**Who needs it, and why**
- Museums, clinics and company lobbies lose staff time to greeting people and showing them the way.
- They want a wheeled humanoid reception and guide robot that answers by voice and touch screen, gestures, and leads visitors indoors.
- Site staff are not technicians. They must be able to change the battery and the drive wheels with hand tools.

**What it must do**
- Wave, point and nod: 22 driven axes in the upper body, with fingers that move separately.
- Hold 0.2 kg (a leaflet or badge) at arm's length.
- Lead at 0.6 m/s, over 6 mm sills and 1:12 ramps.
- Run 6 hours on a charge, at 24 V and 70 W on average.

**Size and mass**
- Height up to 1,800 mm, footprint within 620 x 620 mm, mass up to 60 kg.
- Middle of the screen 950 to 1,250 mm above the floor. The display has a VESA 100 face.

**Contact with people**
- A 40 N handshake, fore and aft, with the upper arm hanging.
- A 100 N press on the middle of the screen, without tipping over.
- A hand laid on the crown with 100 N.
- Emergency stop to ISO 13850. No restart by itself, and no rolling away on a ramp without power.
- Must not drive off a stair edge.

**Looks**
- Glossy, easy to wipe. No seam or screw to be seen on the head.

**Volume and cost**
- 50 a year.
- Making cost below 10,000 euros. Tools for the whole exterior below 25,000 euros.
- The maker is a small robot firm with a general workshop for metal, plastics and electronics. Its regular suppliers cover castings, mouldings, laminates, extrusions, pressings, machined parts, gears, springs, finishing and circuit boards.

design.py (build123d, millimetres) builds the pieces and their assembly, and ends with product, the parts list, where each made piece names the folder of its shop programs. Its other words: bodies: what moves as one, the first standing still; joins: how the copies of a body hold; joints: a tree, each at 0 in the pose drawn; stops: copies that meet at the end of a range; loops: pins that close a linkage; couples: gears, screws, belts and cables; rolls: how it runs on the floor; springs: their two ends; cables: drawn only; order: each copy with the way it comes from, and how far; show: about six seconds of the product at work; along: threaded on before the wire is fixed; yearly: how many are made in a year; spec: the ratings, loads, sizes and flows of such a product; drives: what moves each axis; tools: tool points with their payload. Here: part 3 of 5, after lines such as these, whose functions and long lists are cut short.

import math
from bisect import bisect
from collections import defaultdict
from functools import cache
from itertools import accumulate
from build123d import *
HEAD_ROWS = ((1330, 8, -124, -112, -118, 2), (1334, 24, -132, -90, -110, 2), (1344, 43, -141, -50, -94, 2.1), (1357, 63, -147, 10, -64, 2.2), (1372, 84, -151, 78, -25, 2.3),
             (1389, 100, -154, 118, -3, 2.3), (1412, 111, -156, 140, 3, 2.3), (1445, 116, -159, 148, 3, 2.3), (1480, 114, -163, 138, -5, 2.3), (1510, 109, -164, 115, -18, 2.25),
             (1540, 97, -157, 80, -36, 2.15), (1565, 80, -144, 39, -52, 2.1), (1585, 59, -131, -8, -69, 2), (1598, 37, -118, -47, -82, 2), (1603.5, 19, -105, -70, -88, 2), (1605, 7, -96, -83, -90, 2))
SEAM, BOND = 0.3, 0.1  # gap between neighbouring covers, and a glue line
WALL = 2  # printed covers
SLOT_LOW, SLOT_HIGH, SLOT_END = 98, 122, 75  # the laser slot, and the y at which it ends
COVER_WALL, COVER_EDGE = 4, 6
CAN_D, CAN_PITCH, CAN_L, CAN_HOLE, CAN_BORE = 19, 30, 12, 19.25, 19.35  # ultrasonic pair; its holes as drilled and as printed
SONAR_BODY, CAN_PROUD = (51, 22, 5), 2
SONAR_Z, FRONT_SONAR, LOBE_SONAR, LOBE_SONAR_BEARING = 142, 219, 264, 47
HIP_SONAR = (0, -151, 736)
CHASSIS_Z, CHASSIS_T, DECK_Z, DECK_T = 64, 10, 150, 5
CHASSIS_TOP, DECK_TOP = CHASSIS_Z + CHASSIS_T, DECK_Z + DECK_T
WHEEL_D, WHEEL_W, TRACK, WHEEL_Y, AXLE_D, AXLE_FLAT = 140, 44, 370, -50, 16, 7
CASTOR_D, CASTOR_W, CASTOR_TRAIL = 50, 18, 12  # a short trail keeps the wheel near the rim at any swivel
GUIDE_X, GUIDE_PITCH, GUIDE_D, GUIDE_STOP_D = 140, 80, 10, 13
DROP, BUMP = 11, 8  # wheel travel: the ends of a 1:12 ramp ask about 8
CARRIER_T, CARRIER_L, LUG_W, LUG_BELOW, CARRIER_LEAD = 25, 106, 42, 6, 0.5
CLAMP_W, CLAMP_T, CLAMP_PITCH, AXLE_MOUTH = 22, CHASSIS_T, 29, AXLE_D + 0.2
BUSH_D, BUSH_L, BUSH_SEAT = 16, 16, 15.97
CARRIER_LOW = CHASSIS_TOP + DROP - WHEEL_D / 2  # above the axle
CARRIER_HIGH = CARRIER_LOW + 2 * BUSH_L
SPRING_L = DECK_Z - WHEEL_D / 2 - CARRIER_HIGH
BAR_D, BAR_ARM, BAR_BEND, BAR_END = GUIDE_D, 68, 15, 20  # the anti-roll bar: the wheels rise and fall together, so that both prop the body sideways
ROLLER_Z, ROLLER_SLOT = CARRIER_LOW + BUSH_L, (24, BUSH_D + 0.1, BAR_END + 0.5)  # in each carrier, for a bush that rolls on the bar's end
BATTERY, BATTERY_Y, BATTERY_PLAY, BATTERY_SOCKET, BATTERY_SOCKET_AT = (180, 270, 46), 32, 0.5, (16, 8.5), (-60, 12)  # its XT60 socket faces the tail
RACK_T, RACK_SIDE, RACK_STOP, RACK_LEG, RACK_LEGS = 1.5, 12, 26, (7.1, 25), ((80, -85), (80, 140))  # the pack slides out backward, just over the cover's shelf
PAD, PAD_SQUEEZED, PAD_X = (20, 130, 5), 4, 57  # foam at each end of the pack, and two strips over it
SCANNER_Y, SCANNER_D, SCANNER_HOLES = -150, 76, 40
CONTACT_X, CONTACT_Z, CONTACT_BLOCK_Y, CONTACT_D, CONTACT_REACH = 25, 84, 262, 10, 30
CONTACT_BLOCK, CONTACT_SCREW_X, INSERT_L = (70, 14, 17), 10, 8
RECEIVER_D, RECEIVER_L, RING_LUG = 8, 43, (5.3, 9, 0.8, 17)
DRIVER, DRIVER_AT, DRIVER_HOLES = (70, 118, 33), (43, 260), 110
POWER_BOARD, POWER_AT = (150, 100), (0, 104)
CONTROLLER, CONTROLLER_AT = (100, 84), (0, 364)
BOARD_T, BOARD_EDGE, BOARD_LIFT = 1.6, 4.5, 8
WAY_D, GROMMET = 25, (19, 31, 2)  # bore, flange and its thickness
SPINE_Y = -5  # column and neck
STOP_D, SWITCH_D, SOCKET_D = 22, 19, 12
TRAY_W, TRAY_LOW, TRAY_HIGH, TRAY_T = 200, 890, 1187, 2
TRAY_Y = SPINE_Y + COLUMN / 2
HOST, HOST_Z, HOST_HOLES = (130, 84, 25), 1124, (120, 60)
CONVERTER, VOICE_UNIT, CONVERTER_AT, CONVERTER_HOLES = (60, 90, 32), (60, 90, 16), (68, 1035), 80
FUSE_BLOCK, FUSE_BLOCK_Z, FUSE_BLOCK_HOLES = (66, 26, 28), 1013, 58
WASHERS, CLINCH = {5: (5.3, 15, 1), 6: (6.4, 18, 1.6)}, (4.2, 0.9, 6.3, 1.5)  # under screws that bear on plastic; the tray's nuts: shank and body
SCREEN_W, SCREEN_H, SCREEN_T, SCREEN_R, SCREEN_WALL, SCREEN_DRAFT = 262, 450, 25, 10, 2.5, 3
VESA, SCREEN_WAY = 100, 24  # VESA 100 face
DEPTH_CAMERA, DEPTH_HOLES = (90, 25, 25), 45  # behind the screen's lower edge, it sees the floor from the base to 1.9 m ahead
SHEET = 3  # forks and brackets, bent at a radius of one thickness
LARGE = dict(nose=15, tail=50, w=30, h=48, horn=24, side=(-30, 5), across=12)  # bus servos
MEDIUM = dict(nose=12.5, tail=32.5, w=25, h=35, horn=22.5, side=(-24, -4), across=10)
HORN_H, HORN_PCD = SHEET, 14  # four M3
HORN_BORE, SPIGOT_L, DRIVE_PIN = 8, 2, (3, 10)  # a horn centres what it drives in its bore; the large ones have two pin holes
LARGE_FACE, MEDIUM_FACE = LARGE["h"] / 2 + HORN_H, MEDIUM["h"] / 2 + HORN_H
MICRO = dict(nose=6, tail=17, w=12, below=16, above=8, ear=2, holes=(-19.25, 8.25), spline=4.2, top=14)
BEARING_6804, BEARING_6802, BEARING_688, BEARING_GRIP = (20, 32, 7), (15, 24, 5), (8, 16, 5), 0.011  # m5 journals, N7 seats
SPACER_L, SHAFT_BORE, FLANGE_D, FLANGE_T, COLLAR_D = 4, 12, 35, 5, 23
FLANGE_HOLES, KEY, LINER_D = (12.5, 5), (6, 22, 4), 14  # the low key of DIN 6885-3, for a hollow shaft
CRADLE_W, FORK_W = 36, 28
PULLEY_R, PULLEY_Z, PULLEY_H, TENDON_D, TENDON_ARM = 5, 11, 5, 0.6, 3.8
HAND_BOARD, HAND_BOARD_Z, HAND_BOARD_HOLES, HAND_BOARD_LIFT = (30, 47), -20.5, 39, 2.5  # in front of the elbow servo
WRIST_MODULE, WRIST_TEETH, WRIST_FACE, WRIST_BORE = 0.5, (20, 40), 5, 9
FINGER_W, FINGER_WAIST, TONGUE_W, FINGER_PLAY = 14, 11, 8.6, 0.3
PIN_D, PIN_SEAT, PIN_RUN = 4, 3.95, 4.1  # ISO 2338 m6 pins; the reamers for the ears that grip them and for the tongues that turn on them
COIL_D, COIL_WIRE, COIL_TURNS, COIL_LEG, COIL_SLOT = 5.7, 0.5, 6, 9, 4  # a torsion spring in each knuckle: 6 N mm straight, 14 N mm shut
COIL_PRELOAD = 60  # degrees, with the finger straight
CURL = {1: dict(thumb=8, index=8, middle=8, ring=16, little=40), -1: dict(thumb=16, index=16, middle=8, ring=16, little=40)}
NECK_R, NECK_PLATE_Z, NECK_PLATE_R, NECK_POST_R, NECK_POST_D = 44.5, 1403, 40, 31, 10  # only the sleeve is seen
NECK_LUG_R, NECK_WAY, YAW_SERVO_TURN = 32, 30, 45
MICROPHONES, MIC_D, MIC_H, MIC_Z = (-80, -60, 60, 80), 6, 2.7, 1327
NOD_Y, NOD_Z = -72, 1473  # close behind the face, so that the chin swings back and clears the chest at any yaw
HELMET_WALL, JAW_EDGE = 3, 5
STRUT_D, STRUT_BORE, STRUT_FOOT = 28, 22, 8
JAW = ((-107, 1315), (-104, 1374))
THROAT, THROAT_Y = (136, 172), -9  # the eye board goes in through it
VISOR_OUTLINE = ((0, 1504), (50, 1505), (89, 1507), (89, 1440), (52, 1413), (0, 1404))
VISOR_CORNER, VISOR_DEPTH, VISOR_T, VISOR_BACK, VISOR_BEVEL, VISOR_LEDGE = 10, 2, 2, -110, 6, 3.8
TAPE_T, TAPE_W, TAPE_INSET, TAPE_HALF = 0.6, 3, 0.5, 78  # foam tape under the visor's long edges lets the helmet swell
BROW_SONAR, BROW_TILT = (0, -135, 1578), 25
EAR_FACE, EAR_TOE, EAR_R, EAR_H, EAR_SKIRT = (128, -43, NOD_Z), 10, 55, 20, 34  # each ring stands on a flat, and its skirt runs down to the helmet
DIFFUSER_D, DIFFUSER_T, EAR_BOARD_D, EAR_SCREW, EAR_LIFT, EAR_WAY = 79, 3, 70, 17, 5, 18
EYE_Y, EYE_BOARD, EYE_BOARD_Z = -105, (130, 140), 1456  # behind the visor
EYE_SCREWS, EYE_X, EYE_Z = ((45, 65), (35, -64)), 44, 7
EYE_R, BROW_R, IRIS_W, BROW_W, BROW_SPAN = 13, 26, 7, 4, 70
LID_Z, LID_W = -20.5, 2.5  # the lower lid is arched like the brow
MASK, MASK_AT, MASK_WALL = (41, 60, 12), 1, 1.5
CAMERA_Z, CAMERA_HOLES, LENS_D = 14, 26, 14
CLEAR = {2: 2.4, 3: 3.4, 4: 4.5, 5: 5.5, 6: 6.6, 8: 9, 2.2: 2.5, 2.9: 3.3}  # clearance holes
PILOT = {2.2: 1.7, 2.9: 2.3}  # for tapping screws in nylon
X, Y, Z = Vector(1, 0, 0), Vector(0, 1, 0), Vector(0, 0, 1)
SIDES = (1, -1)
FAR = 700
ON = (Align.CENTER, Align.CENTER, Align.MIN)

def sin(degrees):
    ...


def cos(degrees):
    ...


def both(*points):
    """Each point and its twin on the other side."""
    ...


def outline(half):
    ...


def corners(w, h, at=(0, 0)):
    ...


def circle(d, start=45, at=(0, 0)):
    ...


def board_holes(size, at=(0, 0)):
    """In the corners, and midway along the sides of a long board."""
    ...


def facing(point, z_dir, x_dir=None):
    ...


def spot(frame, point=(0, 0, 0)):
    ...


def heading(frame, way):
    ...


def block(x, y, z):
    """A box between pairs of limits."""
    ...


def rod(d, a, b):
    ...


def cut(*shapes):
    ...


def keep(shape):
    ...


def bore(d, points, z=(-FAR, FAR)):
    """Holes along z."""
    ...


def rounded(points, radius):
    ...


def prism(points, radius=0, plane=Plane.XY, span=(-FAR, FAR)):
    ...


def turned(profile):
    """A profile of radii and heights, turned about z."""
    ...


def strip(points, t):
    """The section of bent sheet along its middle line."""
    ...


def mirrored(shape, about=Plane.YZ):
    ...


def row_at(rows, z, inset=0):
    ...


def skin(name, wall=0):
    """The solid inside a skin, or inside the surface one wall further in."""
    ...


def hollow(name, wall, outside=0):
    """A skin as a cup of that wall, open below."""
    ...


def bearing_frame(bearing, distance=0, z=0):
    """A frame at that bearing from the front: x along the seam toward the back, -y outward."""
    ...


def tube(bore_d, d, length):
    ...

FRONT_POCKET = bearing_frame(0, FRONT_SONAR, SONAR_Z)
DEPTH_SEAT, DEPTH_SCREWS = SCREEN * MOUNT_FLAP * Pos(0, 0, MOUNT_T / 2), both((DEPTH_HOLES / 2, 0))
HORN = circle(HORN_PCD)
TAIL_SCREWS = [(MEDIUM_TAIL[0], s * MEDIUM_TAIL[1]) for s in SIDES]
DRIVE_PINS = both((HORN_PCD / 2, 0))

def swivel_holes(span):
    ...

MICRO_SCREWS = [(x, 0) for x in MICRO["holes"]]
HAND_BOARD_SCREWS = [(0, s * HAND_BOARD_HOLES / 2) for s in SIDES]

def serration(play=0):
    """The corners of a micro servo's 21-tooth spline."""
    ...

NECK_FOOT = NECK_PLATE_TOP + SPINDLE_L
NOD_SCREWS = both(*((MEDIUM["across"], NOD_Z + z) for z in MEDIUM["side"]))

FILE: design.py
def make_neck_plate():
    with BuildPart() as plate:
        Cylinder(NECK_PLATE_R, SHEET, align=ON)
        swivel_holes((0, SHEET))
        bore(CLEAR[5], circle(2 * NECK_POST_R))
        bore(3, circle(2 * NECK_LUG_R, 90)[::2])
        bore(LINER_D, [(NECK_WAY, 0)])
    return plate.part

def make_neck_bracket():
    y, top = NOD_Y + MEDIUM["w"] / 2 + SHEET / 2 - SPINE_Y, NOD_Z + MEDIUM["side"][1] + 7 - NECK_FOOT
    with BuildPart() as bracket:
        extrude(Plane.YZ * strip([(y, top), (y, SHEET / 2), (FORK_W / 2, SHEET / 2)], SHEET), amount=MEDIUM["h"] / 2 - 1, both=True)
        bore(CLEAR[3], HORN)
        cut(*(rod(CLEAR[3], (x, -FAR, z - NECK_FOOT), (x, 0, z - NECK_FOOT)) for x, z in NOD_SCREWS))
    return bracket.part


EARS = {s: facing((s * EAR_FACE[0], *EAR_FACE[1:]), (s * cos(EAR_TOE), -sin(EAR_TOE), 0), Z) for s in SIDES}  # z out of the lit face, x up
EAR_SCREWS = both((EAR_SCREW, 0))
BROW = facing(BROW_SONAR, (0, -cos(BROW_TILT), sin(BROW_TILT)), X)
EYES = facing((0, EYE_Y + BOARD_T, EYE_BOARD_Z), -Y, X)
EYE_HOLES = both(*EYE_SCREWS)
NOD = Pos(0, NOD_Y, NOD_Z)
VISOR_SEAT, WINDOW_BACK = VISOR_DEPTH + VISOR_T + TAPE_T, VISOR_BACK + 7
JAW_FLOOR = JAW[1][1]


def jaw_cut(wall=0):
    """The step behind the chin that clears the neck and shoulders."""
    return prism([(JAW[0][0] - wall, JAW[0][1]), (JAW[1][0] - wall, JAW_FLOOR + wall), (FAR, JAW_FLOOR + wall), (FAR, JAW[0][1])], 8 + wall, Plane.YZ)


def visor_outline(grow=0):
    with BuildSketch() as sketch:
        add(rounded(outline(VISOR_OUTLINE)[::-1], 0))
        fillet(sketch.vertices().filter_by(lambda v: abs(v.X) > 80), VISOR_CORNER)
        fillet(sketch.vertices().filter_by(lambda v: abs(v.X) < 60), 10 * VISOR_CORNER)
        if grow:
            offset(amount=grow)
    return sketch.sketch


def visor_prism(grow, back=VISOR_BACK):
    return Solid.extrude((Plane.XZ.offset(-back) * visor_outline(grow)).face(), -Y * 100)


def face_point(x, z):
    _, half, front, _, mid, n = row_at(HEAD_ROWS, z)
    return Vector(x, mid + (front - mid) * (1 - abs(x / half) ** n) ** (1 / n), z)


def under_face(x, z, depth):
    """The point at x and z that lies so deep under the face, and the face's normal over it."""
    normal = -Y
    for _ in range(6):
        u, v = x + depth * normal.X, z + depth * normal.Z
        at = face_point(u, v)
        normal = (face_point(u + 0.1, v) - at).cross(face_point(u, v + 0.1) - at).normalized()
    return at - normal * depth, normal


def visor_recess(wall, count=96):
    """The bevelled recess that the visor is bonded into, or its back one wall further in."""
    rim, lean, sections = visor_outline(SEAM).wire(), math.atan2(VISOR_SEAT, VISOR_BEVEL), []
    feet = [under_face(*tuple(rim.position_at(k / count))[:2], VISOR_SEAT) for k in range(count)]
    for k, (foot, normal) in enumerate(feet):
        out = (feet[(k + 1) % count][0] - feet[k - 1][0]).cross(normal).normalized()
        out *= math.copysign(1, out.X * foot.X + out.Z * (foot.Z - EYE_BOARD_Z))
        foot, slope = foot + (out * math.tan(lean / 2) - normal) * wall, out * VISOR_BEVEL + normal * VISOR_SEAT
        low, high = foot - slope * 0.3, foot + slope * 1.3
        sections.append((Vector(low.X, NOD_Y, low.Z), low, high, Vector(high.X, -200, high.Z)))
    edges = [Edge.make_spline(list(points), periodic=True, parameters=list(range(count + 1))) for points in zip(*sections)]
    funnel = Solid(Shell([Face(Wire([edges[0]])), *(Face.make_surface_from_curves(a, b) for a, b in zip(edges, edges[1:])), Face(Wire([edges[-1]]))])).fix()
    return funnel - skin("face", VISOR_SEAT + wall)


@cache
def helmet_body(wall):
    """The outside of the helmet, or the room one wall inside it."""
    with BuildPart() as body:
        add(skin("head", wall))
        cut(jaw_cut(wall))
        rims = body.faces().sort_by(SortBy.AREA)[-1].edges()
        fillet([edge for face in body.faces().sort_by(SortBy.AREA)[:-1] if len(face.edges()) > 1 for edge in face.edges() if edge in rims], JAW_EDGE - wall)
        cut(visor_recess(wall), *(ear * block(200, 200, (-EAR_H - wall, FAR)) for ear in EARS.values()))
        if wall:
            cut(block(FAR, FAR, (0, HEAD_ROWS[0][0] + wall + 0.5)))
    return body.part


def throat():
    with BuildSketch(Plane.XY.offset(JAW_FLOOR)) as opening:
        with Locations((0, THROAT_Y)):
            SlotOverall(THROAT[1], THROAT[0], rotation=90)
    return opening.sketch


def helmet_holes():
    """Diameter, mouth and way in: the forehead's cans, and under each ear its screws, its lead and the way for a key to the nod servo."""
    holes = [(CAN_HOLE, spot(BROW, (x, 0, 2)), heading(BROW, -Z)) for x in (CAN_PITCH / 2, -CAN_PITCH / 2)]
    for s, ear in EARS.items():
        floor = spot(ear, -Z * EAR_H)
        holes += [(d, spot(ear, (x, 0, -EAR_H)), heading(ear, -Z)) for d, x in ((CLEAR[2.9], EAR_SCREW), (CLEAR[2.9], -EAR_SCREW), (EAR_WAY, 0))]
        holes.append((STRUT_BORE, Vector(floor.X + s * (NOD_Y + STRUT_BORE / 2 - floor.Y) * sin(EAR_TOE) / cos(EAR_TOE), NOD_Y, NOD_Z), -X * s))
    return holes


def make_helmet():  # one seamless shell, rotationally moulded here
    with BuildPart() as shell:
        add(helmet_body(0))
        cut(helmet_body(HELMET_WALL))
        extrude(throat(), amount=HELMET_WALL + 1, both=True, mode=Mode.SUBTRACT)
        cut(visor_prism(-VISOR_LEDGE, WINDOW_BACK))
        cut(*(rod(d, at - way * HELMET_WALL, at + way * CAN_L) for d, at, way in helmet_holes()))
    return shell.part


def make_ear_strut():  # carries the helmet on the nod servo's horn or idler disc; a key reaches their screws through it
    ear, floor = NOD.inverse() * EARS[1], -EAR_H - HELMET_WALL
    axis = spot(ear.inverse(), X * spot(ear, Z * floor).X).Y
    way, wide = math.copysign(1, axis), EAR_SCREW + 7
    with BuildPart() as strut:
        add(rod(STRUT_D, X * MEDIUM_FACE, X * EAR_FACE[0]))
        keep(ear * block(FAR, FAR, (-FAR, floor)))
        add(ear * prism(outline(((wide, -way * (EAR_WAY / 2 + 4)), (STRUT_D / 2 + 2, axis + way * (STRUT_D / 2 + 3)))), 8, span=(floor - STRUT_FOOT, floor)))
        cut(rod(STRUT_BORE, X * (MEDIUM_FACE + SHEET), X * FAR), *(rod(CLEAR[3], (0, *p), (FAR, *p)) for p in HORN))
        cut(*(ear * rod(d, (x, 0, floor), (x, 0, floor - STRUT_FOOT)) for d, x in ((PILOT[2.9], EAR_SCREW), (PILOT[2.9], -EAR_SCREW), (EAR_WAY, 0))))
    return strut.part


def eye_block(x, z):
    """A shelf that is bonded behind the face, with two pillars for the eye board."""
    with BuildPart() as shelf:
        add(EYES * block(x, (z - 3, z + 3), (BOARD_T + 4, 80)))
        cut(skin("head", HELMET_WALL + BOND + WALL))
        add([EYES * block(x, (z - WALL / 2, z + WALL / 2), (BOARD_T + 4, 80)), *(EYES * rod(7, (*p, BOARD_T), (*p, 80)) for p in both((x, z)))])
        keep(skin("head", HELMET_WALL + BOND))
        cut(*(EYES * rod(PILOT[2.9], (*p, 0), (*p, 12)) for p in both((x, z))))
    return shelf.part


def make_brow_block():
    return eye_block(*EYE_SCREWS[0])


def make_chin_block():
    return eye_block(*EYE_SCREWS[1])


def make_visor():
    with BuildPart() as visor:
        add(hollow("face", VISOR_DEPTH + VISOR_T, VISOR_DEPTH))
        keep(visor_prism(-0.2))
    return visor.part


def make_visor_tape(way):  # the foam core of the upper (1) or lower (-1) strip, between its two skins of adhesive
    with BuildPart() as tape:
        add(hollow("face", VISOR_SEAT - BOND / 2, VISOR_SEAT - TAPE_T + BOND / 2))
        keep(visor_prism(-TAPE_INSET))
        cut(visor_prism(-TAPE_INSET - TAPE_W, WINDOW_BACK))
        keep(block(TAPE_HALF, FAR, (EYE_BOARD_Z, EYE_BOARD_Z + way * FAR)))
    return tape.part


def make_eye_mask():  # a cell over each eye's LEDs: it cuts the lit ring and brow out sharply, and keeps their light off the camera
    w, h, high = MASK
    with BuildPart() as mask:
        with Locations((0, MASK_AT)):
            Box(w, h, high, align=ON)
            Box(w - 2 * MASK_WALL, h - 2 * MASK_WALL, high - MASK_WALL, align=ON, mode=Mode.SUBTRACT)
        with BuildSketch():
            Circle(EYE_R + IRIS_W / 2)
            Circle(EYE_R - IRIS_W / 2, mode=Mode.SUBTRACT)
            Rectangle(1, h, mode=Mode.SUBTRACT)  # two spokes carry the pupil
            arch = Edge.make_circle(BROW_R, start_angle=90 - BROW_SPAN / 2, end_angle=90 + BROW_SPAN / 2)
            SlotArc(arch, BROW_W)
            with Locations((0, LID_Z - BROW_R)):
                SlotArc(arch, LID_W)
        extrude(amount=high, mode=Mode.SUBTRACT)
    return mask.part


def make_eye_diffuser():
    with BuildPart() as diffuser:
        with BuildSketch():
            RectangleRounded(*(v - 2 * (MASK_WALL + SEAM) for v in MASK[:2]), 2)
        extrude(amount=DIFFUSER_T)
    return diffuser.part


@cache
def make_ear_ring_left():
    seat, floor, inner = DIFFUSER_D / 2 + 0.1, WALL - EAR_H, EAR_R - WALL
    with BuildPart() as ring:
        with BuildSketch(Plane.XZ):
            with BuildLine():
                Polyline((inner, floor), (EAR_WAY / 2, floor), (EAR_WAY / 2, -EAR_H), (inner, -EAR_H), (inner, -EAR_SKIRT), (EAR_R, -EAR_SKIRT), (EAR_R, -EAR_H))
                ThreePointArc((EAR_R, -EAR_H), (EAR_R - 2.5, -11.5), (seat + 5, -5))
                Polyline((seat + 5, -5), (seat + 4, -1), (seat + 3, 0), (seat, 0), (seat, -DIFFUSER_T), (seat - 2.5, -DIFFUSER_T), (seat - 2.5, -6.5), (seat + 3.5, -6.5))
                ThreePointArc((seat + 3.5, -6.5), (inner - 2.5, -12.5), (inner, floor))
            make_face()
        revolve(axis=Axis.Z)
        cut((EARS[1].inverse() * skin("head", -SEAM)) & block(2 * EAR_R, 2 * EAR_R, (-2 * EAR_SKIRT, -EAR_H)))
        cut(*(rod(2 * (EAR_R - 5), -Z * EAR_H, Z * floor) & block(FAR, (s * 14, s * FAR), FAR) for s in SIDES))
        add([rod(7, (*p, floor), (*p, EAR_LIFT - EAR_H)) for p in EAR_SCREWS])
        bore(CLEAR[2.9], EAR_SCREWS)
    return ring.part


def make_ear_ring_right():
    return mirrored(make_ear_ring_left(), Plane.XZ)


def make_ear_diffuser():
    with BuildPart() as diffuser:
        Cylinder(DIFFUSER_D / 2, DIFFUSER_T, align=ON)
    return diffuser.part


# ================================================================ circuit boards, bare
BOARD_HOLE, BOARD_CORNER = 3.2, 3
CAMERA_SCREWS = corners(CAMERA_HOLES, CAMERA_HOLES, (0, CAMERA_Z))


def bare_board(size, holes):
    with BuildPart() as board:
        with BuildSketch():
            RectangleRounded(*size, BOARD_CORNER)
        extrude(amount=BOARD_T)
        bore(BOARD_HOLE, holes)
    return board.part


def make_power_board():
    return bare_board(POWER_BOARD, board_holes(POWER_BOARD))


def make_controller_board():
    return bare_board(CONTROLLER, board_holes(CONTROLLER))


def make_hand_board():
    return bare_board(HAND_BOARD, HAND_BOARD_SCREWS)


def make_eye_board():
    with BuildPart() as board:
        add(bare_board(EYE_BOARD, EYE_HOLES + CAMERA_SCREWS))
        bore(LENS_D + 1, [(0, CAMERA_Z)])
    return board.part


def make_ear_board():
    with BuildPart() as board:
        Cylinder(EAR_BOARD_D / 2, BOARD_T, align=ON)
        bore(BOARD_HOLE, EAR_SCREWS)
    return board.part


# ================================================================ bought parts, to their outside sizes
HEADS = {"ISO4762": {3: (5.5, 3), 4: (7, 4), 5: (8.5, 5), 6: (10, 6), 8: (13, 8)}, "ISO7380": {3: (5.7, 1.65), 4: (7.6, 2.2), 5: (9.5, 2.75), 6: (10.5, 3.3)},
         "ISO7045": {2: (4, 1.6)}, "TAPPING": {2.2: (4.2, 1.83), 2.9: (5.5, 2.41)}}
SCREW_KINDS = {"ISO4762": "Cap screw", "ISO7380": "Button screw", "ISO7045": "Pan screw", "TAPPING": "Tapping screw"}
NUTS = {5: (8, 4.7, 6.2), 6: (10, 5.2, 7), 8: (13, 6.8, 9.2)}  # flats, height of the hexagon and over the insert
PITCH = {2: 0.4, 3: 0.5, 4: 0.7, 5: 0.8, 6: 1, 8: 1.25}


def hexagon(flats, z0, z1):
    return prism([(flats / 2 / cos(30) * cos(60 * k), flats / 2 / cos(30) * sin(60 * k)) for k in range(6)], span=(z0, z1))


def make_screw(standard, d, length):
    (head, high), tip = HEADS[standard][d], (0.1 * d, 0.8 * d) if standard == "TAPPING" else (0.38 * d, 0.12 * d)
    crown = {"ISO4762": [(head / 2, 0.9 * high), (0.45 * head, high)], "ISO7380": [(head / 2, 0.15 * high), (0.45 * head, 0.4 * high), (0.36 * head, 0.75 * high), (0.24 * head, high)]}
    with BuildPart() as screw:
        add(turned([(0, -length), (tip[0], -length), (d / 2, tip[1] - length), (d / 2, 0), (head / 2, 0), *crown.get(standard, [(head / 2, 0.5 * high), (0.32 * head, high)]), (0, high)]))
        if standard in crown:
            cut(hexagon((0.8 if standard == "ISO4762" else 0.62) * d, 0.45 * high, high))
        else:
            cut(block(0.5 * d, 0.1 * d, (0.45 * high, high)), block(0.1 * d, 0.5 * d, (0.45 * high, high)))
    return screw.part


def make_nut(d, flats, high):
    with BuildPart() as nut:
        add(hexagon(flats, 0, high))
        bore(d, [(0, 0)])
    return nut.part


def make_lock_nut(d):
    flats, high, top = NUTS[d]
    with BuildPart() as nut:
        add([hexagon(flats, 0, high), turned([(0, high), (0.47 * flats, high), (0.4 * flats, top), (0, top)])])
        bore(d, [(0, 0)])
    return nut.part


def make_clinch_nut():
    shank, deep, body, high = CLINCH
    return turned([(1.5, -deep), (shank / 2, -deep), (shank / 2, 0), (body / 2, 0), (body / 2, high), (1.5, high)])


def make_battery_pad():
    with BuildPart() as pad:
        Box(*PAD, align=ON)
    return pad.part


def make_pin(d, z0, z1):
    """Studs and plain barrels."""
    return turned([(0, z0), (0.4 * d, z0), (d / 2, z0 + 0.1 * d), (d / 2, z1 - 0.1 * d), (0.4 * d, z1), (0, z1)])


def make_spring_pin(d, length):
    with BuildPart() as pin:
        add(turned([(0.3 * d, 0), (0.4 * d, 0), (d / 2, 0.45), (d / 2, length - 0.45), (0.4 * d, length), (0.3 * d, length)]))
        cut(block(0.12, (0, d), FAR))
    return pin.part


def coil_leg(way, curl):
    """Root and tip of a knuckle spring's leg in the segment above (1) or below (-1)."""
    frame = Rot(0, curl * (way < 0), 0) * Pos(COIL_D / 2, way * COIL_TURNS * COIL_WIRE / 2, 0)
    return frame.position, spot(frame, Z * way * COIL_LEG)


def make_knuckle_spring(curl):
    wire = COIL_WIRE + 0.04
    long = COIL_TURNS * COIL_WIRE + wire
    with BuildPart() as spring:
        add(Rot(90, 0, 0) * Pos(0, 0, -long / 2) * Rot(0, 0, 180) * tube(COIL_D - wire, COIL_D + wire, long))
        add([rod(COIL_WIRE, *coil_leg(way, curl)) for way in SIDES])
    return spring.part


def make_ring_lug():
    hole, d, t, long = RING_LUG
    with BuildPart() as lug:
        add([rod(d, (0, 0, 0), Z * t), block((0, long), 1.5, (0, t)), rod(3.6, (long - 8, 0, 2), (long, 0, 2))])
        bore(hole, [(0, 0)])
    return lug.part


def make_grommet():
    inner, outer, lip = GROMMET[0] / 2, GROMMET[1] / 2, GROMMET[2]
    half = [(inner, lip - 0.4), (inner + 0.4, lip), (outer - 1, lip), (outer, lip - 1), (outer, 0), (WAY_D / 2, 0)]
    return turned([*half, *((r, -TRAY_T - z) for r, z in reversed(half))])


LINERS = {WRIST_BORE: (7, 5, 0.15), LINER_D: (SHAFT_BORE, SHEET, 0.2), WAY_D: (22, DECK_T, 1)}  # by hole: bore, length, grams


def make_cable_liner(hole):
    """The largest snaps in behind two sprung barbs; the others have no room for barbs, and are glued."""
    inner, outer, panel = LINERS[hole][0] / 2, (hole - BOND) / 2, LINERS[hole][1]
    end = -panel - 3 * (hole == WAY_D)
    with BuildPart() as liner:
        add(turned([(inner, end), (outer - 0.3, end), (outer, end + 0.3), (outer, 0), (outer + 1, 0), (outer + 1, 1), (inner + 0.5, 1), (inner, 0.5)]))
        if hole == WAY_D:
            add(turned([(outer - 0.5, end + 0.3), (outer + 0.45, -panel - 0.3), (outer - 0.5, -panel - 0.3)]) & block(FAR, 3, FAR))
            cut(*(block(FAR, (s * 3, s * 3.6), (-FAR, -0.5)) for s in SIDES))
    return liner.part


def make_insert():
    return turned([(2.5, 0), (2.5, -INSERT_L), (3, -INSERT_L), (3, 0)])


STANDOFF_SIZES = {3: (5.5, BOARD_LIFT, 6, 6), 4: (7, SLOT_LOW - COVER_WALL - CHASSIS_TOP, 8, 10)}  # flats, height, stud, thread depth


def make_standoff(d):
    flats, high, stud, deep = STANDOFF_SIZES[d]
    with BuildPart() as standoff:
        add([hexagon(flats, 0, high), rod(d, -Z * stud, (0, 0, 0))])
        bore(d, [(0, 0)], (high - deep, high))
    return standoff.part


INNER_RING = {BEARING_6804: 23.8, BEARING_6802: 17.9, BEARING_688: 10.6}


def make_inner_ring(bearing):
    return tube(bearing[0], INNER_RING[bearing], bearing[2])


def make_outer_ring(bearing):
    """With the balls and their shields."""
    inner, r, w = INNER_RING[bearing] / 2 + 0.05, bearing[1] / 2, bearing[2]
    return turned([(inner, 0.3), (r - 1.7, 0.3), (r - 1.7, 0), (r, 0), (r, w), (r - 1.7, w), (r - 1.7, w - 0.3), (inner, w - 0.3)])


def make_circlip(groove, t):
    with BuildPart() as clip:
        add([rod(groove + 3.5 * t, (0, 0.4 * t, 0), (0, 0.4 * t, t)), block(4.8 * t, (-groove / 2 - 3.3 * t, 0), (0, t))])
        keep(rod(groove + 6.7 * t, (0, 0, 0), Z * t))
        bore(groove, [(0, 0)])
        cut(block(1.5 * t, (-FAR, 0), FAR))
        bore(1.6 * t, both((3.2 * t, -groove / 2 - t)))
    return clip.part


def make_key():
    with BuildPart() as key:
        with BuildSketch():
            SlotOverall(KEY[1], KEY[0])
        extrude(amount=KEY[2])
    return key.part


def side_holes(size):
    """The tapped holes in a bus servo's case, each from its mouth inward."""
    holes = [((x, s * size["w"] / 2, a * size["across"]), (x, s * (size["w"] / 2 - 6), a * size["across"])) for x in size["side"] for s in SIDES for a in SIDES]
    return holes + [((*p, size["h"] / 2), (*p, size["h"] / 2 - 5)) for p in TAIL_SCREWS if size is MEDIUM]


def horn_holes(size):
    return [((*p, s * (size["h"] / 2 + HORN_H)), (*p, s * (size["h"] / 2 - HORN_H))) for p in HORN for s in SIDES]


def make_servo_case(size):
    top = size["h"] / 2
    with BuildPart() as case:
        add(prism([(x, s * size["w"] / 2) for x, s in ((size["nose"], -1), (size["nose"], 1), (-size["tail"], 1), (-size["tail"], -1))], 2, span=(-top, top)))
        cut(rod(6.1, -Z * top, Z * top), *(rod(size["horn"] + 0.4, Z * s * (top - HORN_H - 0.1), Z * s * top) for s in SIDES), *(rod(3, *hole) for hole in side_holes(size)))
        cut(block((size["nose"] - 3, FAR), 2.5, 5), block((-FAR, 3 - size["tail"]), 2.5, (-13, 13)))  # bus sockets
    return case.part


def make_servo_output(size):
    top = size["h"] / 2
    with BuildPart() as output:
        add([rod(6, -Z * top, Z * top), *(rod(size["horn"], Z * s * (top - HORN_H), Z * s * (top + HORN_H)) for s in SIDES)])
        cut(*(rod(3, *hole) for hole in horn_holes(size)))
        bore(HORN_BORE, [(0, 0)], (top + HORN_H - SPIGOT_L - 0.5, FAR))
        if size is LARGE:
            bore(DRIVE_PIN[0], DRIVE_PINS, (top + HORN_H - DRIVE_PIN[1] / 2, FAR))
    return output.part


def make_micro_case():
    with BuildPart() as case:
        add(block((-MICRO["tail"], MICRO["nose"]), MICRO["w"] / 2, (-MICRO["below"], MICRO["above"])))
        with BuildSketch():
            with Locations((sum(MICRO["holes"]) / 2, 0)):
                SlotOverall(MICRO["holes"][1] - MICRO["holes"][0] + 4.5, MICRO["w"] - 0.2)
        extrude(amount=MICRO["ear"])
        add(rod(9, Z * MICRO["above"], Z * (PULLEY_Z - 0.5)))
        bore(CLEAR[2], MICRO_SCREWS)
        bore(MICRO["spline"] + 0.5, [(0, 0)], (MICRO["ear"], FAR))
    return case.part


def make_micro_spline():
    with BuildPart() as spline:
        add(rod(MICRO["spline"] + 0.4, Z * (MICRO["ear"] + 0.1), Z * PULLEY_Z))
        add(prism(serration(), span=(PULLEY_Z, MICRO["top"])))
        bore(2, [(0, 0)], (MICRO["top"] - 5, FAR))
    return spline.part


AXLE_SHOULDER = GUIDE_X + CARRIER_T / 2 - TRACK / 2  # from the wheel's middle
AXLE_END, HUB_D = AXLE_SHOULDER - CARRIER_T - 1, 22


def make_hub_axle():
    with BuildPart() as axle:
        add([rod(HUB_D, Z * AXLE_SHOULDER, Z * (WHEEL_W / 2 - 6)), rod(AXLE_D - 0.04, Z * AXLE_END, Z * AXLE_SHOULDER)])
        chamfer(axle.edges().group_by(Axis.Z)[0], 1)
        cut(block((-FAR, -AXLE_FLAT), FAR, tuple(AXLE_SHOULDER - CARRIER_T / 2 + s * (CLAMP_W / 2 + 0.2) for s in SIDES)))
    return axle.part


def make_hub_wheel():
    with BuildPart() as wheel:
        Cylinder(WHEEL_D / 2, WHEEL_W)
        fillet(wheel.edges().filter_by(GeomType.CIRCLE), 10)
        cut(rod(HUB_D + 0.1, -Z * WHEEL_W, Z * (WHEEL_W / 2 - 5.9)), *(rod(WHEEL_D - 36, Z * s * (WHEEL_W / 2 - 2), Z * s * WHEEL_W) for s in SIDES))
    return wheel.part


CASTOR_HEAD, CASTOR_CUP, CASTOR_KING, CASTOR_STEM, CASTOR_HUB, CASTOR_T = 36, 4, 12, 22, 22, 2
CASTOR_AXLE = Vector(CASTOR_TRAIL, 0, CASTOR_D / 2 - CHASSIS_Z)


def make_castor_head():
    under = -CASTOR_CUP - CASTOR_T - 0.4
    return turned([(0, under - 2), (CASTOR_KING / 2 + 2.5, under - 2), (CASTOR_KING / 2 + 2.5, under), (CASTOR_KING / 2, under), (CASTOR_KING / 2, -CASTOR_CUP), (CASTOR_HEAD / 2, -CASTOR_CUP),
                   (CASTOR_HEAD / 2, -1.5), (CASTOR_HEAD / 2 - 1.5, 0), (4, 0), (4, CASTOR_STEM - 1), (3, CASTOR_STEM), (0, CASTOR_STEM)])


def make_castor_fork():
    top, half = -CASTOR_CUP - 0.2, CASTOR_HUB / 2 + CASTOR_T
    with BuildPart() as part:
        add([rod(CASTOR_HEAD, Z * top, Z * (top - CASTOR_T)), block(12.5, half, (top - CASTOR_T, top)), rod(6, CASTOR_AXLE - Y * half, CASTOR_AXLE + Y * half)])
        leg = [(-12.5, top - 1), (CASTOR_AXLE.X - 5, CASTOR_AXLE.Z - 7), (CASTOR_AXLE.X + 9, CASTOR_AXLE.Z - 7), (12.5, top - 1)]
        add([prism(leg, 0, Plane.XZ, tuple(sorted((s * CASTOR_HUB / 2, s * half)))) for s in SIDES])
        bore(CASTOR_KING + 0.2, [(0, 0)], (top - CASTOR_T, top))
    return part.part


def make_castor_wheel():
    with BuildPart() as wheel:
        add(rod(CASTOR_D, CASTOR_AXLE - Y * CASTOR_W / 2, CASTOR_AXLE + Y * CASTOR_W / 2))
        fillet(wheel.edges().filter_by(GeomType.CIRCLE), 3.5)
        add(rod(14, CASTOR_AXLE - Y * (CASTOR_HUB / 2 - 0.2), CASTOR_AXLE + Y * (CASTOR_HUB / 2 - 0.2)))
        cut(rod(6.2, CASTOR_AXLE - Y * CASTOR_HUB, CASTOR_AXLE + Y * CASTOR_HUB))
    return wheel.part


def make_battery():
    with BuildPart() as battery:
        Box(*BATTERY, align=ON)
        fillet(battery.edges(), 3)
        with Locations((BATTERY_SOCKET_AT[0], BATTERY[1] / 2, BATTERY_SOCKET_AT[1])):
            Box(BATTERY_SOCKET[0], 16, BATTERY_SOCKET[1], mode=Mode.SUBTRACT)
    return battery.part


SCANNER_H, SCANNER_THREAD = 46, 8


def make_scanner():
    with BuildPart() as scanner:
        add(turned([(0, 0), (SCANNER_D / 2, 0), (SCANNER_D / 2, 26), (SCANNER_D / 2 - 4, 28), (SCANNER_D / 2 - 6, SCANNER_H - 2), (SCANNER_D / 2 - 8, SCANNER_H), (0, SCANNER_H)]))
        bore(3, corners(SCANNER_HOLES, SCANNER_HOLES), (0, SCANNER_THREAD))
    return scanner.part


EAR_T = 4  # the flanges of the cased units


def make_cased_unit(size, holes):
    """A driver, converter, computer or loudspeaker box on a flanged base."""
    spread = [max(abs(p[k]) for p in holes) for k in (0, 1)]
    along = int(size[1] / 2 - spread[1] < size[0] / 2 - spread[0])
    inner = [2 * (spread[k] - 4.5) if k == along else size[k] for k in (0, 1)]
    with BuildPart() as unit:
        with BuildSketch():
            RectangleRounded(*size[:2], 3)
        extrude(amount=EAR_T)
        with BuildSketch():
            RectangleRounded(inner[0] - 1, inner[1] - 1, 3)
        extrude(amount=size[2])
        bore(CLEAR[3], holes)
    return unit.part


DRIVER_EARS, CONVERTER_EARS = ([(0, s * pitch / 2) for s in SIDES] for pitch in (DRIVER_HOLES, CONVERTER_HOLES))
HOST_EARS, FUSE_BLOCK_EARS = corners(*HOST_HOLES), both((FUSE_BLOCK_HOLES / 2, 0))
def make_sonar():
    with BuildPart() as sonar:
        add(block(SONAR_BODY[0] / 2, SONAR_BODY[1] / 2, (-CAN_L - SONAR_BODY[2], -CAN_L)))
        add([rod(CAN_D, (x, 0, -CAN_L), (x, 0, 0)) for x in (CAN_PITCH / 2, -CAN_PITCH / 2)])
        bore(CAN_D - 2, both((CAN_PITCH / 2, 0)), (-0.8, 0))
    return sonar.part


GLASS_T, VESA_THREAD = 2, 8


def make_display():
    edge = SCREEN_WALL + 0.4
    with BuildPart() as display:
        with BuildSketch():
            RectangleRounded(SCREEN_W - 2 * edge, SCREEN_H - 2 * edge, SCREEN_R - edge)
        extrude(amount=-GLASS_T)
        with BuildSketch():
            RectangleRounded(SCREEN_W - 16, SCREEN_H - 16, 4)
        extrude(amount=SCREEN_WALL - SCREEN_T)
        bore(4, corners(VESA, VESA), (SCREEN_WALL - SCREEN_T, SCREEN_WALL - SCREEN_T + VESA_THREAD))
        cut(block(9, 4, (-SCREEN_T, 8 - SCREEN_T)))  # socket
    return display.part


CAMERA, CAMERA_THREAD = (32, 10, 16), 6  # square, body depth, lens length


def make_camera():
    with BuildPart() as camera:
        add([block(CAMERA[0] / 2, CAMERA[0] / 2, (-CAMERA[1], 0)), rod(LENS_D, (0, 0, 0), Z * CAMERA[2])])
        bore(3, corners(CAMERA_HOLES, CAMERA_HOLES), (-CAMERA_THREAD, 0))
    return camera.part


DEPTH_THREAD = 5


def make_depth_camera():
    with BuildPart() as camera:
        with BuildSketch():
            SlotOverall(*DEPTH_CAMERA[:2])
        extrude(amount=DEPTH_CAMERA[2])
        bore(3, DEPTH_SCREWS, (0, DEPTH_THREAD))
    return camera.part


def make_microphone():
    return turned([(0, 0), (MIC_D / 2, 0), (MIC_D / 2, MIC_H), (0, MIC_H)])


STOP_COLLAR, STOP_HEAD, STOP_NUT, STOP_NECK, STOP_DEEP, STOP_TRAVEL = (29.5, 11), (40, 20, 39), (29, 6), 13, 47, 5


def make_stop_body():
    with BuildPart() as body:
        add([rod(STOP_COLLAR[0], (0, 0, 0), Z * STOP_COLLAR[1]), rod(STOP_D, -Z * STOP_NECK, (0, 0, 0))])
        bore(STOP_D - 3.8, [(0, 0)], (STOP_COLLAR[1] - STOP_TRAVEL - 3, FAR))
    return body.part


def make_stop_head():
    with BuildPart() as head:
        add(rod(STOP_HEAD[0], Z * STOP_HEAD[1], Z * STOP_HEAD[2]))
        fillet(head.edges().group_by(Axis.Z)[-1], 9.5)
        add(rod(STOP_D - 4, Z * (STOP_COLLAR[1] - 3), Z * STOP_HEAD[1]))
    return head.part


def make_stop_contacts():
    with BuildPart() as contacts:
        add([block(STOP_COLLAR[0] / 2, STOP_COLLAR[0] / 2, (-STOP_NECK - 6, -STOP_NECK)), block(10, 19, (-STOP_DEEP, -STOP_NECK - 6))])
    return contacts.part


SWITCH_HEAD, SWITCH_THREAD, SWITCH_DEEP, SWITCH_NUT = (22, 2), 16, 37, (22, 3)
SOCKET_HEAD, SOCKET_THREAD, SOCKET_DEEP, SOCKET_NUT = (13.8, 2), 14, 18.5, (14, 4.3)


def make_switch():
    r, high = SWITCH_HEAD[0] / 2, SWITCH_HEAD[1]
    return turned([(0, -SWITCH_DEEP), (6, -SWITCH_DEEP), (6, 7 - SWITCH_DEEP), (8.5, 7 - SWITCH_DEEP), (8.5, -SWITCH_THREAD), (SWITCH_D / 2, -SWITCH_THREAD), (SWITCH_D / 2, 0), (r, 0), (r, high - 0.8),
                   (r - 0.8, high), (7.25, high), (7.25, high + 0.3), (0, high + 0.3)])


def make_socket():  # takes a 5.5 x 2.5 barrel plug
    r, high = SOCKET_HEAD[0] / 2, SOCKET_HEAD[1]
    return turned([(0, -SOCKET_DEEP), (4.2, -SOCKET_DEEP), (4.2, -SOCKET_THREAD), (SOCKET_D / 2, -SOCKET_THREAD), (SOCKET_D / 2, 0), (r, 0), (r, high), (3.15, high), (3.15, -8), (1.2, -8), (1.2, 1), (0, 1)])


# ================================================================ the pieces, and how they look
WHITE, COPPER, BLACK = "#f4f1ec paint", "#c9804f paint", "black plastic"
STEEL, ZINC, BAR_ALLOY = "mild steel S235", "zinc steel", "aluminium 6061-T6"

MADE = {(STEEL, "black paint"): ("Chassis plate", "Deck", "Column", "Column sleeve", "Foot plate", "Knee plate", "Top plate"),
        (STEEL, ZINC): ("Battery rack", "Battery gate", "Drive panel", "Camera mount", "Axle clamp", "Host tray", "Shoulder beam", "Screen bracket left", "Screen bracket right", "Neck plate",
                        "Roll cradle", "Roll fork", "Elbow fork", "Fork cheek", "Neck bracket"),
        ("free-cutting steel 11SMnPb30", ZINC): ("Post",),
        ("steel C45", ZINC): ("Antiroll bar",),
        ("stainless steel 303", "stainless steel"): ("Guide rod", "Shoulder shaft"),
        ("case-hardening steel 16MnCr5", "blackened steel"): ("Shoulder gear", "Shoulder pinion"),
        ("spring steel", "steel"): ("Wheel spring",),
        ("brass C360", "brass"): ("Dock contact", "Wrist shaft", "Wrist pinion", "Tendon pulley"),
        (BAR_ALLOY, "aluminium"): ("Wheel carrier", "Shoulder housing", "Gear spacer", "Swivel housing", "Swivel spindle", "Neck post"),
        ("ABS", WHITE): ("Base cover", "Skirt", "Tail cap", "Chest shell", "Back shell", "Screen housing"),
        ("PA6", WHITE): ("Hip shell", "Helmet"),
        ("PA12", WHITE): ("Front panel", "Sensor bezel", "Lobe cap left", "Lobe cap right", "Knee band", "Shoulder pad left", "Shoulder pad right", "Neck collar", "Shoulder ball",
                          "Upper front left", "Upper back left", "Upper front right", "Upper back right", "Shoulder cheek left", "Shoulder cheek right", "Forearm front", "Forearm back",
                          "Palm left", "Palm right", "Hand back left", "Hand back right"),
        ("PA12", "white plastic"): ("Contact block", "Bar block", "Forearm frame", "Wrist housing", "Seam rail left", "Seam rail right", "Finger root", "Finger middle", "Finger tip",
                                    "Speaker baffle", "Tail frame", "Tail boss", "Ear strut"),
        ("PA12", BLACK): ("Wheel guard", "Eye mask", "Brow block", "Chin block"),
        ("PA12", COPPER): ("Ear ring left", "Ear ring right"),
        ("acrylic", "#20282a clear"): ("Visor",),
        ("acrylic", "white plastic"): ("Ear diffuser", "Eye diffuser"),
        ("FR4", "green"): ("Power board", "Controller board", "Hand board"),
        ("FR4", "black"): ("Eye board",),
        ("FR4", "white"): ("Ear board",)}
PIECES = {name: {"folder": name.lower().replace(" ", "_"), "material": material, "finish": finish} for (material, finish), names in MADE.items() for name in names}


def thread(d, start, end, male=False, pitch=None):
    return {"male": male, "d": d, "pitch": pitch or PITCH[d], "from": list(start), "to": list(end)}


def buy(sold_as, parts, material, finish):
    """One bought unit: each of its parts with its grams, and its threads if it has any."""
    for name, (grams, *threads) in parts.items():
        PIECES[name] = {"bought": sold_as, "material": material, "finish": finish, "grams": grams, **({"threads": threads} if threads else {})}


ORIGIN = (0, 0, 0)
for size, name, sold_as, grams in ((LARGE, "Large", "bus servo 65 x 30 x 48, 24 V, steel gears 357:1, 16 N m stall, 2.5 A, magnetic encoder, 10 A bus sockets", (155, 20)),
                                   (MEDIUM, "Medium", "bus servo 45 x 25 x 35, 24 V, steel gears 345:1, 6 N m stall, 1.4 A, magnetic encoder, 10 A bus sockets", (62, 12))):
    buy(sold_as, {f"{name} servo case": (grams[0], *(thread(3, *hole) for hole in side_holes(size))), f"{name} servo horn": (grams[1], *(thread(3, *hole) for hole in horn_holes(size)))}, "aluminium", "black anodised")
buy("micro bus servo 23 x 12 x 24, 12 V, RS-485, metal gears, 21-tooth spline, 0.6 N m stall, 0.6 A", {"Micro servo case": (17,), "Micro servo spline": (1, thread(2, (0, 0, MICRO["top"]), (0, 0, MICRO["top"] - 5)))}, "aluminium", BLACK)
buy("hub motor 5.5 inch, brushless, 24 V 150 W, 4.5 N m, spring-applied 3 N m brake, Hall sensors and 1024-line encoder, rubber tyre",
    {"Hub motor axle": (190,), "Hub motor wheel": (2510,)}, "steel", "black")
buy(f"castor that swivels, 50 mm rubber wheel, {CASTOR_TRAIL} mm trail, M8 stem, for 40 kg", {"Castor head": (34, thread(8, ORIGIN, (0, 0, CASTOR_STEM), True)), "Castor fork": (57,), "Castor wheel": (32,)}, "zinc steel", ZINC)
PIECES["Castor wheel"].update(material="rubber", finish="dark grey")
buy("lithium battery 24 V 20 Ah with protection board, thermistor, 40 A fuse and XT60 socket", {"Battery": (4000,)}, "ABS", "blue plastic")
buy("laser scanner 360 deg, 25 m, 5 V 2 W, USB", {"Laser scanner": (190, *(thread(3, (*p, 0), (*p, SCANNER_THREAD)) for p in corners(SCANNER_HOLES, SCANNER_HOLES)))}, "ABS", BLACK)
buy("brushless servo driver 24 V, 15 A, 30 A peak, RS-485", {"Wheel driver": (290,)}, "aluminium", "black anodised")
buy("DC converter 24 V to 12 V, 20 A, potted, with under-voltage shut-off", {"Converter": (280,)}, "aluminium", "aluminium")
buy("fuse block for three mini blade fuses, with return bar, cover and fuses of 3 A, 3 A and 2 A", {"Fuse block": (35,)}, "PA6", BLACK)
buy("host computer, quad-core 1.8 GHz, 12 V 15 W, with audio amplifier and wireless", {"Host computer": (320,)}, "aluminium", "black anodised")
buy("USB voice processor for four microphones, with their bias and echo cancelling, 5 V 1 W", {"Voice processor": (60,)}, "ABS", BLACK)
buy("infrared cliff sensor, open collector, 5 V 15 mA", {"Cliff sensor": (5,)}, "ABS", BLACK)
buy("infrared receiver for the dock's beacon, 8 mm barrel, 5 V 1 mA", {"Dock receiver": (3,)}, "ABS", BLACK)
buy("self-adhesive soft PVC trim strip 15 x 1.5, copper colour, from the roll", {"Trim": (52,)}, "PVC", COPPER)
PIECES["Trim"]["flexible"] = True
for name in ("Upper visor tape", "Lower visor tape"):
    buy(f"double-sided self-adhesive acrylic foam tape {TAPE_W} x {TAPE_T}, from the roll", {name: (0.25,)}, "foam", "black")
    PIECES[name]["flexible"] = True
buy("crimp ring lug M5 for 1.5 mm2", {"Ring lug": (1,)}, "copper", "tin")
buy("box loudspeaker 76 x 40, 8 ohm 5 W", {"Loudspeaker": (60,)}, "ABS", BLACK)
buy("ultrasonic range sensor, two 19 mm cans, 5 V 15 mA", {"Ultrasonic pair": (18,)}, "ABS", BLACK)
buy("touch display module 18.5 inch, 1920 x 1080, 12 V 18 W, VESA 100",
    {"Display": (2700, *(thread(4, (*p, SCREEN_WALL - SCREEN_T), (*p, SCREEN_WALL - SCREEN_T + VESA_THREAD)) for p in corners(VESA, VESA)))}, "steel", "#38383a plastic")
buy("USB camera module 2 MP, 32 x 32, 5 V 1 W", {"Camera": (22, *(thread(3, (*p, 0), (*p, -CAMERA_THREAD)) for p in corners(CAMERA_HOLES, CAMERA_HOLES)))}, "ABS", BLACK)
buy("USB stereo depth camera 90 x 25 x 25, 87 x 58 deg, 0.3 to 3 m, 5 V 2 W", {"Depth camera": (72, *(thread(3, (*p, 0), (*p, DEPTH_THREAD)) for p in DEPTH_SCREWS))}, "aluminium", "aluminium")
buy("voice microphone, electret, 6 mm, with leads", {"Microphone": (0.25,)}, "aluminium", "aluminium")
buy("sintered bronze bush 10 x 16 x 16", {"Bush": (13,)}, "sintered bronze", "bronze")
buy("parallel key DIN 6885-3 A 6 x 4 x 22, steel C45", {"Parallel key": (3.9,)}, "steel C45", "bright steel")
buy("shaft circlip DIN 471 20 x 1.2, groove 19 x 1.3", {"Shoulder circlip": (1.3,)}, "spring steel", "blackened steel")
buy("shaft circlip DIN 471 15 x 1, groove 14.3 x 1.1", {"Wrist circlip": (0.7,)}, "spring steel", "blackened steel")
buy("slotted spring pin for the pinion, 3 across, 10 long, 0.6 wall, 6.3 kN in double shear", {"Pinion pin": (0.34,)}, "spring steel", "blackened steel")
buy("slotted spring pin for the pitch stop, 6 across, 30 long, 1.2 wall, 26 kN in double shear", {"Pitch stop pin": (3.9,)}, "spring steel", "blackened steel")
buy("round spacer M6 x 12, bore 6.4, outside 12, zinc steel", {"Pitch stop sleeve": (7.6,)}, "mild steel", ZINC)
for curl in sorted({angle for angles in CURL.values() for angle in angles.values()}):
    buy(f"torsion spring, wire {COIL_WIRE}, {COIL_TURNS} coils of {COIL_D}, wound up by {COIL_PRELOAD + curl} deg as it sits", {f"Knuckle spring {curl}": (0.2,)}, "spring steel", "steel")
    PIECES[f"Knuckle spring {curl}"]["flexible"] = True
for d, grams in ((5, 1.2), (6, 2.8)):
    buy(f"large or penny washer ISO7093 M{d}, {WASHERS[d][1]} x {WASHERS[d][2]}, zinc steel", {f"Washer M{d}": (grams,)}, "mild steel", ZINC)
buy("self-adhesive EPDM foam strip 20 x 130 x 5", {"Battery pad": (1.7,)}, "foam", "black")
buy("rubber grommet for a 25 mm hole, 25 x 19, 2 mm panel", {"Grommet": (3,)}, "rubber", "black rubber")
PIECES["Grommet"]["flexible"] = True
for d, (clear, panel, grams) in LINERS.items():
    buy(f"nylon cable bush for a {d} mm hole, bore {clear}, {panel} mm panel", {f"Cable liner {d}": (grams,)}, "PA6", BLACK)
PIECES[f"Cable liner {WAY_D}"]["flexible"] = True
for d, (flats, high, stud, deep) in STANDOFF_SIZES.items():
    buy(f"brass pillar standoff, {high} high, M{d} stud and M{d} hole",
        {f"Standoff M{d}": (1.8 if d == 3 else 6.5, thread(d, ORIGIN, (0, 0, -stud), True), thread(d, (0, 0, high), (0, 0, high - deep)))}, "brass", "brass")
buy("mushroom emergency stop switch for a 22 mm hole, latching, two NC contacts of 10 A",
    {"Stop button body": (14, thread(STOP_D, ORIGIN, (0, 0, -STOP_NECK), True, 1.5)), "Stop button head": (14,), "Stop button nut": (4, thread(STOP_D, ORIGIN, (0, 0, STOP_NUT[1]), False, 1.5)),
     "Stop button contacts": (28,)}, "PA6", BLACK)
PIECES["Stop button head"]["finish"] = "red plastic"
for name, sold_as in (("Power switch", "latching power switch for a 19 mm hole, 24 V 5 A"), ("Brake release", "momentary panel push button for a 19 mm hole, two NO contacts, 24 V 5 A")):
    buy(sold_as, {name: (25, thread(SWITCH_D, ORIGIN, (0, 0, -SWITCH_THREAD), True, 1)), f"{name} nut": (4, thread(SWITCH_D, ORIGIN, (0, 0, SWITCH_NUT[1]), False, 1))}, "stainless steel 304", "stainless steel")
buy("charging jack for a 5.5 x 2.5 plug, 24 V 5 A", {"Charge socket": (2.5, thread(SOCKET_D, ORIGIN, (0, 0, -SOCKET_THREAD), True, 1)), "Charge socket nut": (2, thread(SOCKET_D, ORIGIN, (0, 0, SOCKET_NUT[1]), False, 1))},
    "brass", "nickel")
PIECES.update({name: {"bought": standard} for name, standard in (
    ("Nut M8", "ISO7040 M8"), ("Nut M6", "ISO7040 M6"), ("Clinch nut", "CLINCH M3"), ("Nut M5", "ISO7040 M5"), ("Stud", "ROD M6x60"), ("Insert", "INSERT M5x8"), ("Knuckle pin", f"ISO2338 {PIN_D}x{FINGER_W}"),
    ("Large inner ring", "BEARING 6804"), ("Large outer ring", "BEARING 6804"), ("Small inner ring", "BEARING 6802"), ("Small outer ring", "BEARING 6802"),
    ("Pinion inner ring", "BEARING 688"), ("Pinion outer ring", "BEARING 688"), ("Rack leg", f"STANDOFF M4x{RACK_LEG[1]}"))})

# ================================================================ places, joints and the order of assembly
PLACES, BODIES = defaultdict(list), defaultdict(list, frame=[])
JOINS, JOINTS, STOPS, LOOPS, COUPLES, DRIVES, SPRINGS, TOOLS, WHEELS, CABLES, ORDER = ([] for _ in range(11))
HERE, FLIP, STANCE = Location(), Rot(180, 0, 0), Rot(0, 0, -90)
HAND_NAMES = {1: "left", -1: "right"}
CAP, BUTTON, PAN, TAPPING = "ISO4762", "ISO7380", "ISO7045", "TAPPING"


def numbers(vector):
    return [round(v, 5) + 0.0 for v in Vector(vector)]


def placed(vector):
    """A point or direction of the robot, as it stands."""
    return numbers(spot(STANCE, vector))


def put(name, body, *places):
    """Copies of a piece on a body; it returns their names."""
    names = [f"{name}-{len(PLACES[name]) + k + 1}" for k in range(len(places))]
    PLACES[name] += [STANCE * place for place in places]
    BODIES[body] += names
    return names


def spread(frame, points, z=0):
    return [frame * Pos(*p, z) for p in points]


def first(copies):
    return {"put": copies}


def step(copies, way, travel):
    return {"put": copies, "from": placed(way), "travel": travel}


def group(name, steps, way, travel):
    """What is built on the bench and goes in as one."""
    return [{"group": name, "steps": steps}, step([f"@{name}"], way, travel)]


def screws(standard, d, length, body, frame, points=((0, 0),), z=0):
    """Screws whose heads bear on the level z of a frame, driven down its z axis."""
    size = f"{'' if standard == TAPPING else 'M'}{d}x{length}"
    PIECES[name := f"{SCREW_KINDS[standard]} {size}"] = {"bought": f"{standard} {size}"}
    return step(put(name, body, *spread(frame, points, z)), heading(frame, Z), length + 1)


def screws_below(standard, d, length, body, frame, points, z=0):
    return screws(standard, d, length, body, frame * FLIP, [(x, -y) for x, y in points], -z)


def join(kind, piece, others):
    JOINS.extend([other, piece, kind] for other in others)


def joint(name, on, moves, at, axis, span=None, kind="hinge", **more):
    JOINTS.append({"name": name, "type": kind, "on": on, "moves": moves, "at": placed(at), "axis": placed(axis), **({"range": list(span)} if span else {}), **more})


def drive(name, by, rated, peak, speed, brake=False):
    DRIVES.append({"joint": name, "by": by, "rated": rated, "peak": peak, "speed": speed, "brake": brake})


def servo(size, on, moves, frame, phase=0):
    case, output = {"Micro": ("Micro servo case", "Micro servo spline")}.get(size, (f"{size} servo case", f"{size} servo horn"))
    return put(case, on, frame) + put(output, moves, frame * Rot(0, 0, phase))


def bearing(size, outer_body, inner_body, frame, housing, shaft, seat="press", journal="press"):
    rings = put(f"{size} outer ring", outer_body, frame) + put(f"{size} inner ring", inner_body, frame)
    JOINS.extend(([rings[0], housing, seat], [rings[1], shaft, journal]))
    return rings


def horn_screws(body, frame, face):
    """A fork's screws into a servo's horn and idler disc."""
    return [screws(BUTTON, 3, 6, body, frame * turn, HORN, face + SHEET) for turn in (HERE, FLIP)]


def cable(d, finish, *points):
    """Points are (body, place); each leads on toward the next."""
    places = [Vector(p) for _, p in points]
    ways = [((b - p).normalized() if b != p else Vector()) + ((p - a).normalized() if a != p else Vector()) for a, p, b in zip(places[:1] + places, places, places[1:] + places[-1:])]
    CABLES.append({"d": d, "finish": finish, "through": [[body, placed(p), placed(way.normalized())] for (body, _), p, way in zip(points, places, ways)]})


def on(body, frame, *points):
    return [(body, spot(frame, p)) for p in points]


def fixed(*points):
    return on("frame", HERE, *points)


def twin(d, apart, *points):
    """Two cores side by side."""
    for s, finish in zip(SIDES, (RED, DARK)):
        cable(d, finish, *((body, p + apart * s * d / 2) for body, p in points))


def liners(hole, body, seat, frame, points=((0, 0),)):
    bushes = put(f"Cable liner {hole}", body, *spread(frame, points))
    join("snap" if hole == WAY_D else "glue", seat, bushes)
    return step(bushes, heading(frame, Z), LINERS[hole][1] + 4)


def sonar(body, frame, seat):
    pair = put("Ultrasonic pair", body, frame)
    join("glue", seat, pair)
    return step(pair, heading(frame, -Z), CAN_L + 1)


def board(name, frame, size, travel=10):
    """A board on its standoffs."""
    holes, out = board_holes(size), heading(frame, Z)
    return [step(put("Standoff M3", "frame", *spread(frame, holes)), out, 8), step(put(name, "frame", frame * Pos(0, 0, BOARD_LIFT)), out, travel),
            {**screws(BUTTON, 3, 6, "frame", frame, holes, BOARD_LIFT + BOARD_T), "travel": 25}]


def cased(name, frame, ears, travel=10):
    return [step(put(name, "frame", frame), heading(frame, Z), travel), screws(BUTTON, 3, 8, "frame", frame, ears, EAR_T)]


# ---------------------------------------------------------------- base
CHASSIS, DECK = Pos(0, 0, CHASSIS_Z), Pos(0, 0, DECK_Z)
CHASSIS_FACE, DECK_FACE = Pos(0, 0, CHASSIS_TOP), Pos(0, 0, DECK_TOP)
TRAY = facing((0, TRAY_Y + TRAY_T, 0), -Y, X)  # a sheet on the back of the column; z forward
TRAY_FRONT, TRAY_BACK = TRAY * Pos(0, 0, TRAY_T), TRAY * Rot(0, 180, 0)
WHEEL_AXLES = {s: facing((s * TRACK / 2, WHEEL_Y, WHEEL_D / 2), X * s, Z) for s in SIDES}
CARRIERS = {s: facing((s * GUIDE_X, WHEEL_Y, WHEEL_D / 2), Z, -X * s) for s in SIDES}
SONAR_PROUD = Pos(0, -CAN_PROUD) * Rot(90, 0, 0)
SKIRT_SONARS = [FRONT_POCKET * SONAR_PROUD, *(bearing_frame(s * LOBE_SONAR_BEARING, LOBE_SONAR, SONAR_Z) * SONAR_PROUD for s in SIDES)]
HIP_SONAR_AT = Pos(HIP_SONAR) * Rot(90, 0, 0)
LUGS = {s: facing((s * CONTACT_X, CONTACT_BLOCK_Y - INSERT_L, CONTACT_Z), -Y, X * s) for s in SIDES}
RECEIVER = facing((0, CONTACT_BLOCK_Y - CONTACT_BLOCK[1], CONTACT_Z), Y, X)


def castor(x, y):
    name, place = f"{'front' if y < 0 else 'rear'} {HAND_NAMES[1 if x > 0 else -1]} castor", CHASSIS * Pos(x, y) * Rot(0, 0, 90)
    parts = put("Castor head", "frame", place) + put("Castor fork", f"{name} fork", place) + put("Castor wheel", f"{name} wheel", place)
    joint(f"{name} swivel", "frame", f"{name} fork", place.position, Z)
    joint(name, f"{name} fork", f"{name} wheel", spot(place, CASTOR_AXLE), X)
    WHEELS.append([name, parts[2]])
    return step(parts, -Z, CASTOR_STEM + 2)


def wheel_carrier(s):
    """It returns the steps that put a carrier on its end of the anti-roll bar, and its springs."""
    side, place = HAND_NAMES[s], CARRIERS[s]
    body, rods = f"{side} carrier", [(0, a * GUIDE_PITCH / 2) for a in SIDES]
    carrier = put("Wheel carrier", body, place)
    low, high = (put("Bush", body, *spread(place, rods, CARRIER_LOW + k * BUSH_L)) for k in (0, 1))
    join("press", carrier[0], low + high)
    guides = put("Guide rod", "frame", *spread(place, rods, CHASSIS_TOP - WHEEL_D / 2))
    coils = put("Wheel spring", body, *spread(place, rods, CARRIER_HIGH))
    SPRINGS.extend({"copy": coil, "from": [body, placed(spot(place, (*p, CARRIER_HIGH)))], "to": ["frame", placed(spot(place, (*p, CARRIER_HIGH + SPRING_L)))]} for coil, p in zip(coils, rods))
    joint(f"{side} suspension", "frame", body, place.position, Z, (-DROP, BUMP), "slide")
    STOPS.extend(({"joint": f"{side} suspension", "at": -DROP, "between": [carrier[0], "Chassis plate-1"]}, {"joint": f"{side} suspension", "at": BUMP, "between": [high[0], guides[0]]}))
    roller = place * facing((CARRIER_T / 2, 0, ROLLER_Z), -X, Z)
    LOOPS.append({"between": [body, "anti-roll bar"], "at": placed(roller.position), "axis": placed(X), "type": "slot", "along": placed(Y)})
    steps = [first(carrier), step(low, -Z, BUSH_L + 1), step(high, Z, BUSH_L + 1), step(guides, Z, 45)]
    return [step(put("Bush", "anti-roll bar", roller), X * s, BAR_END + 1), *group(f"{side} carrier", steps, X * s, BAR_END + 1)], coils
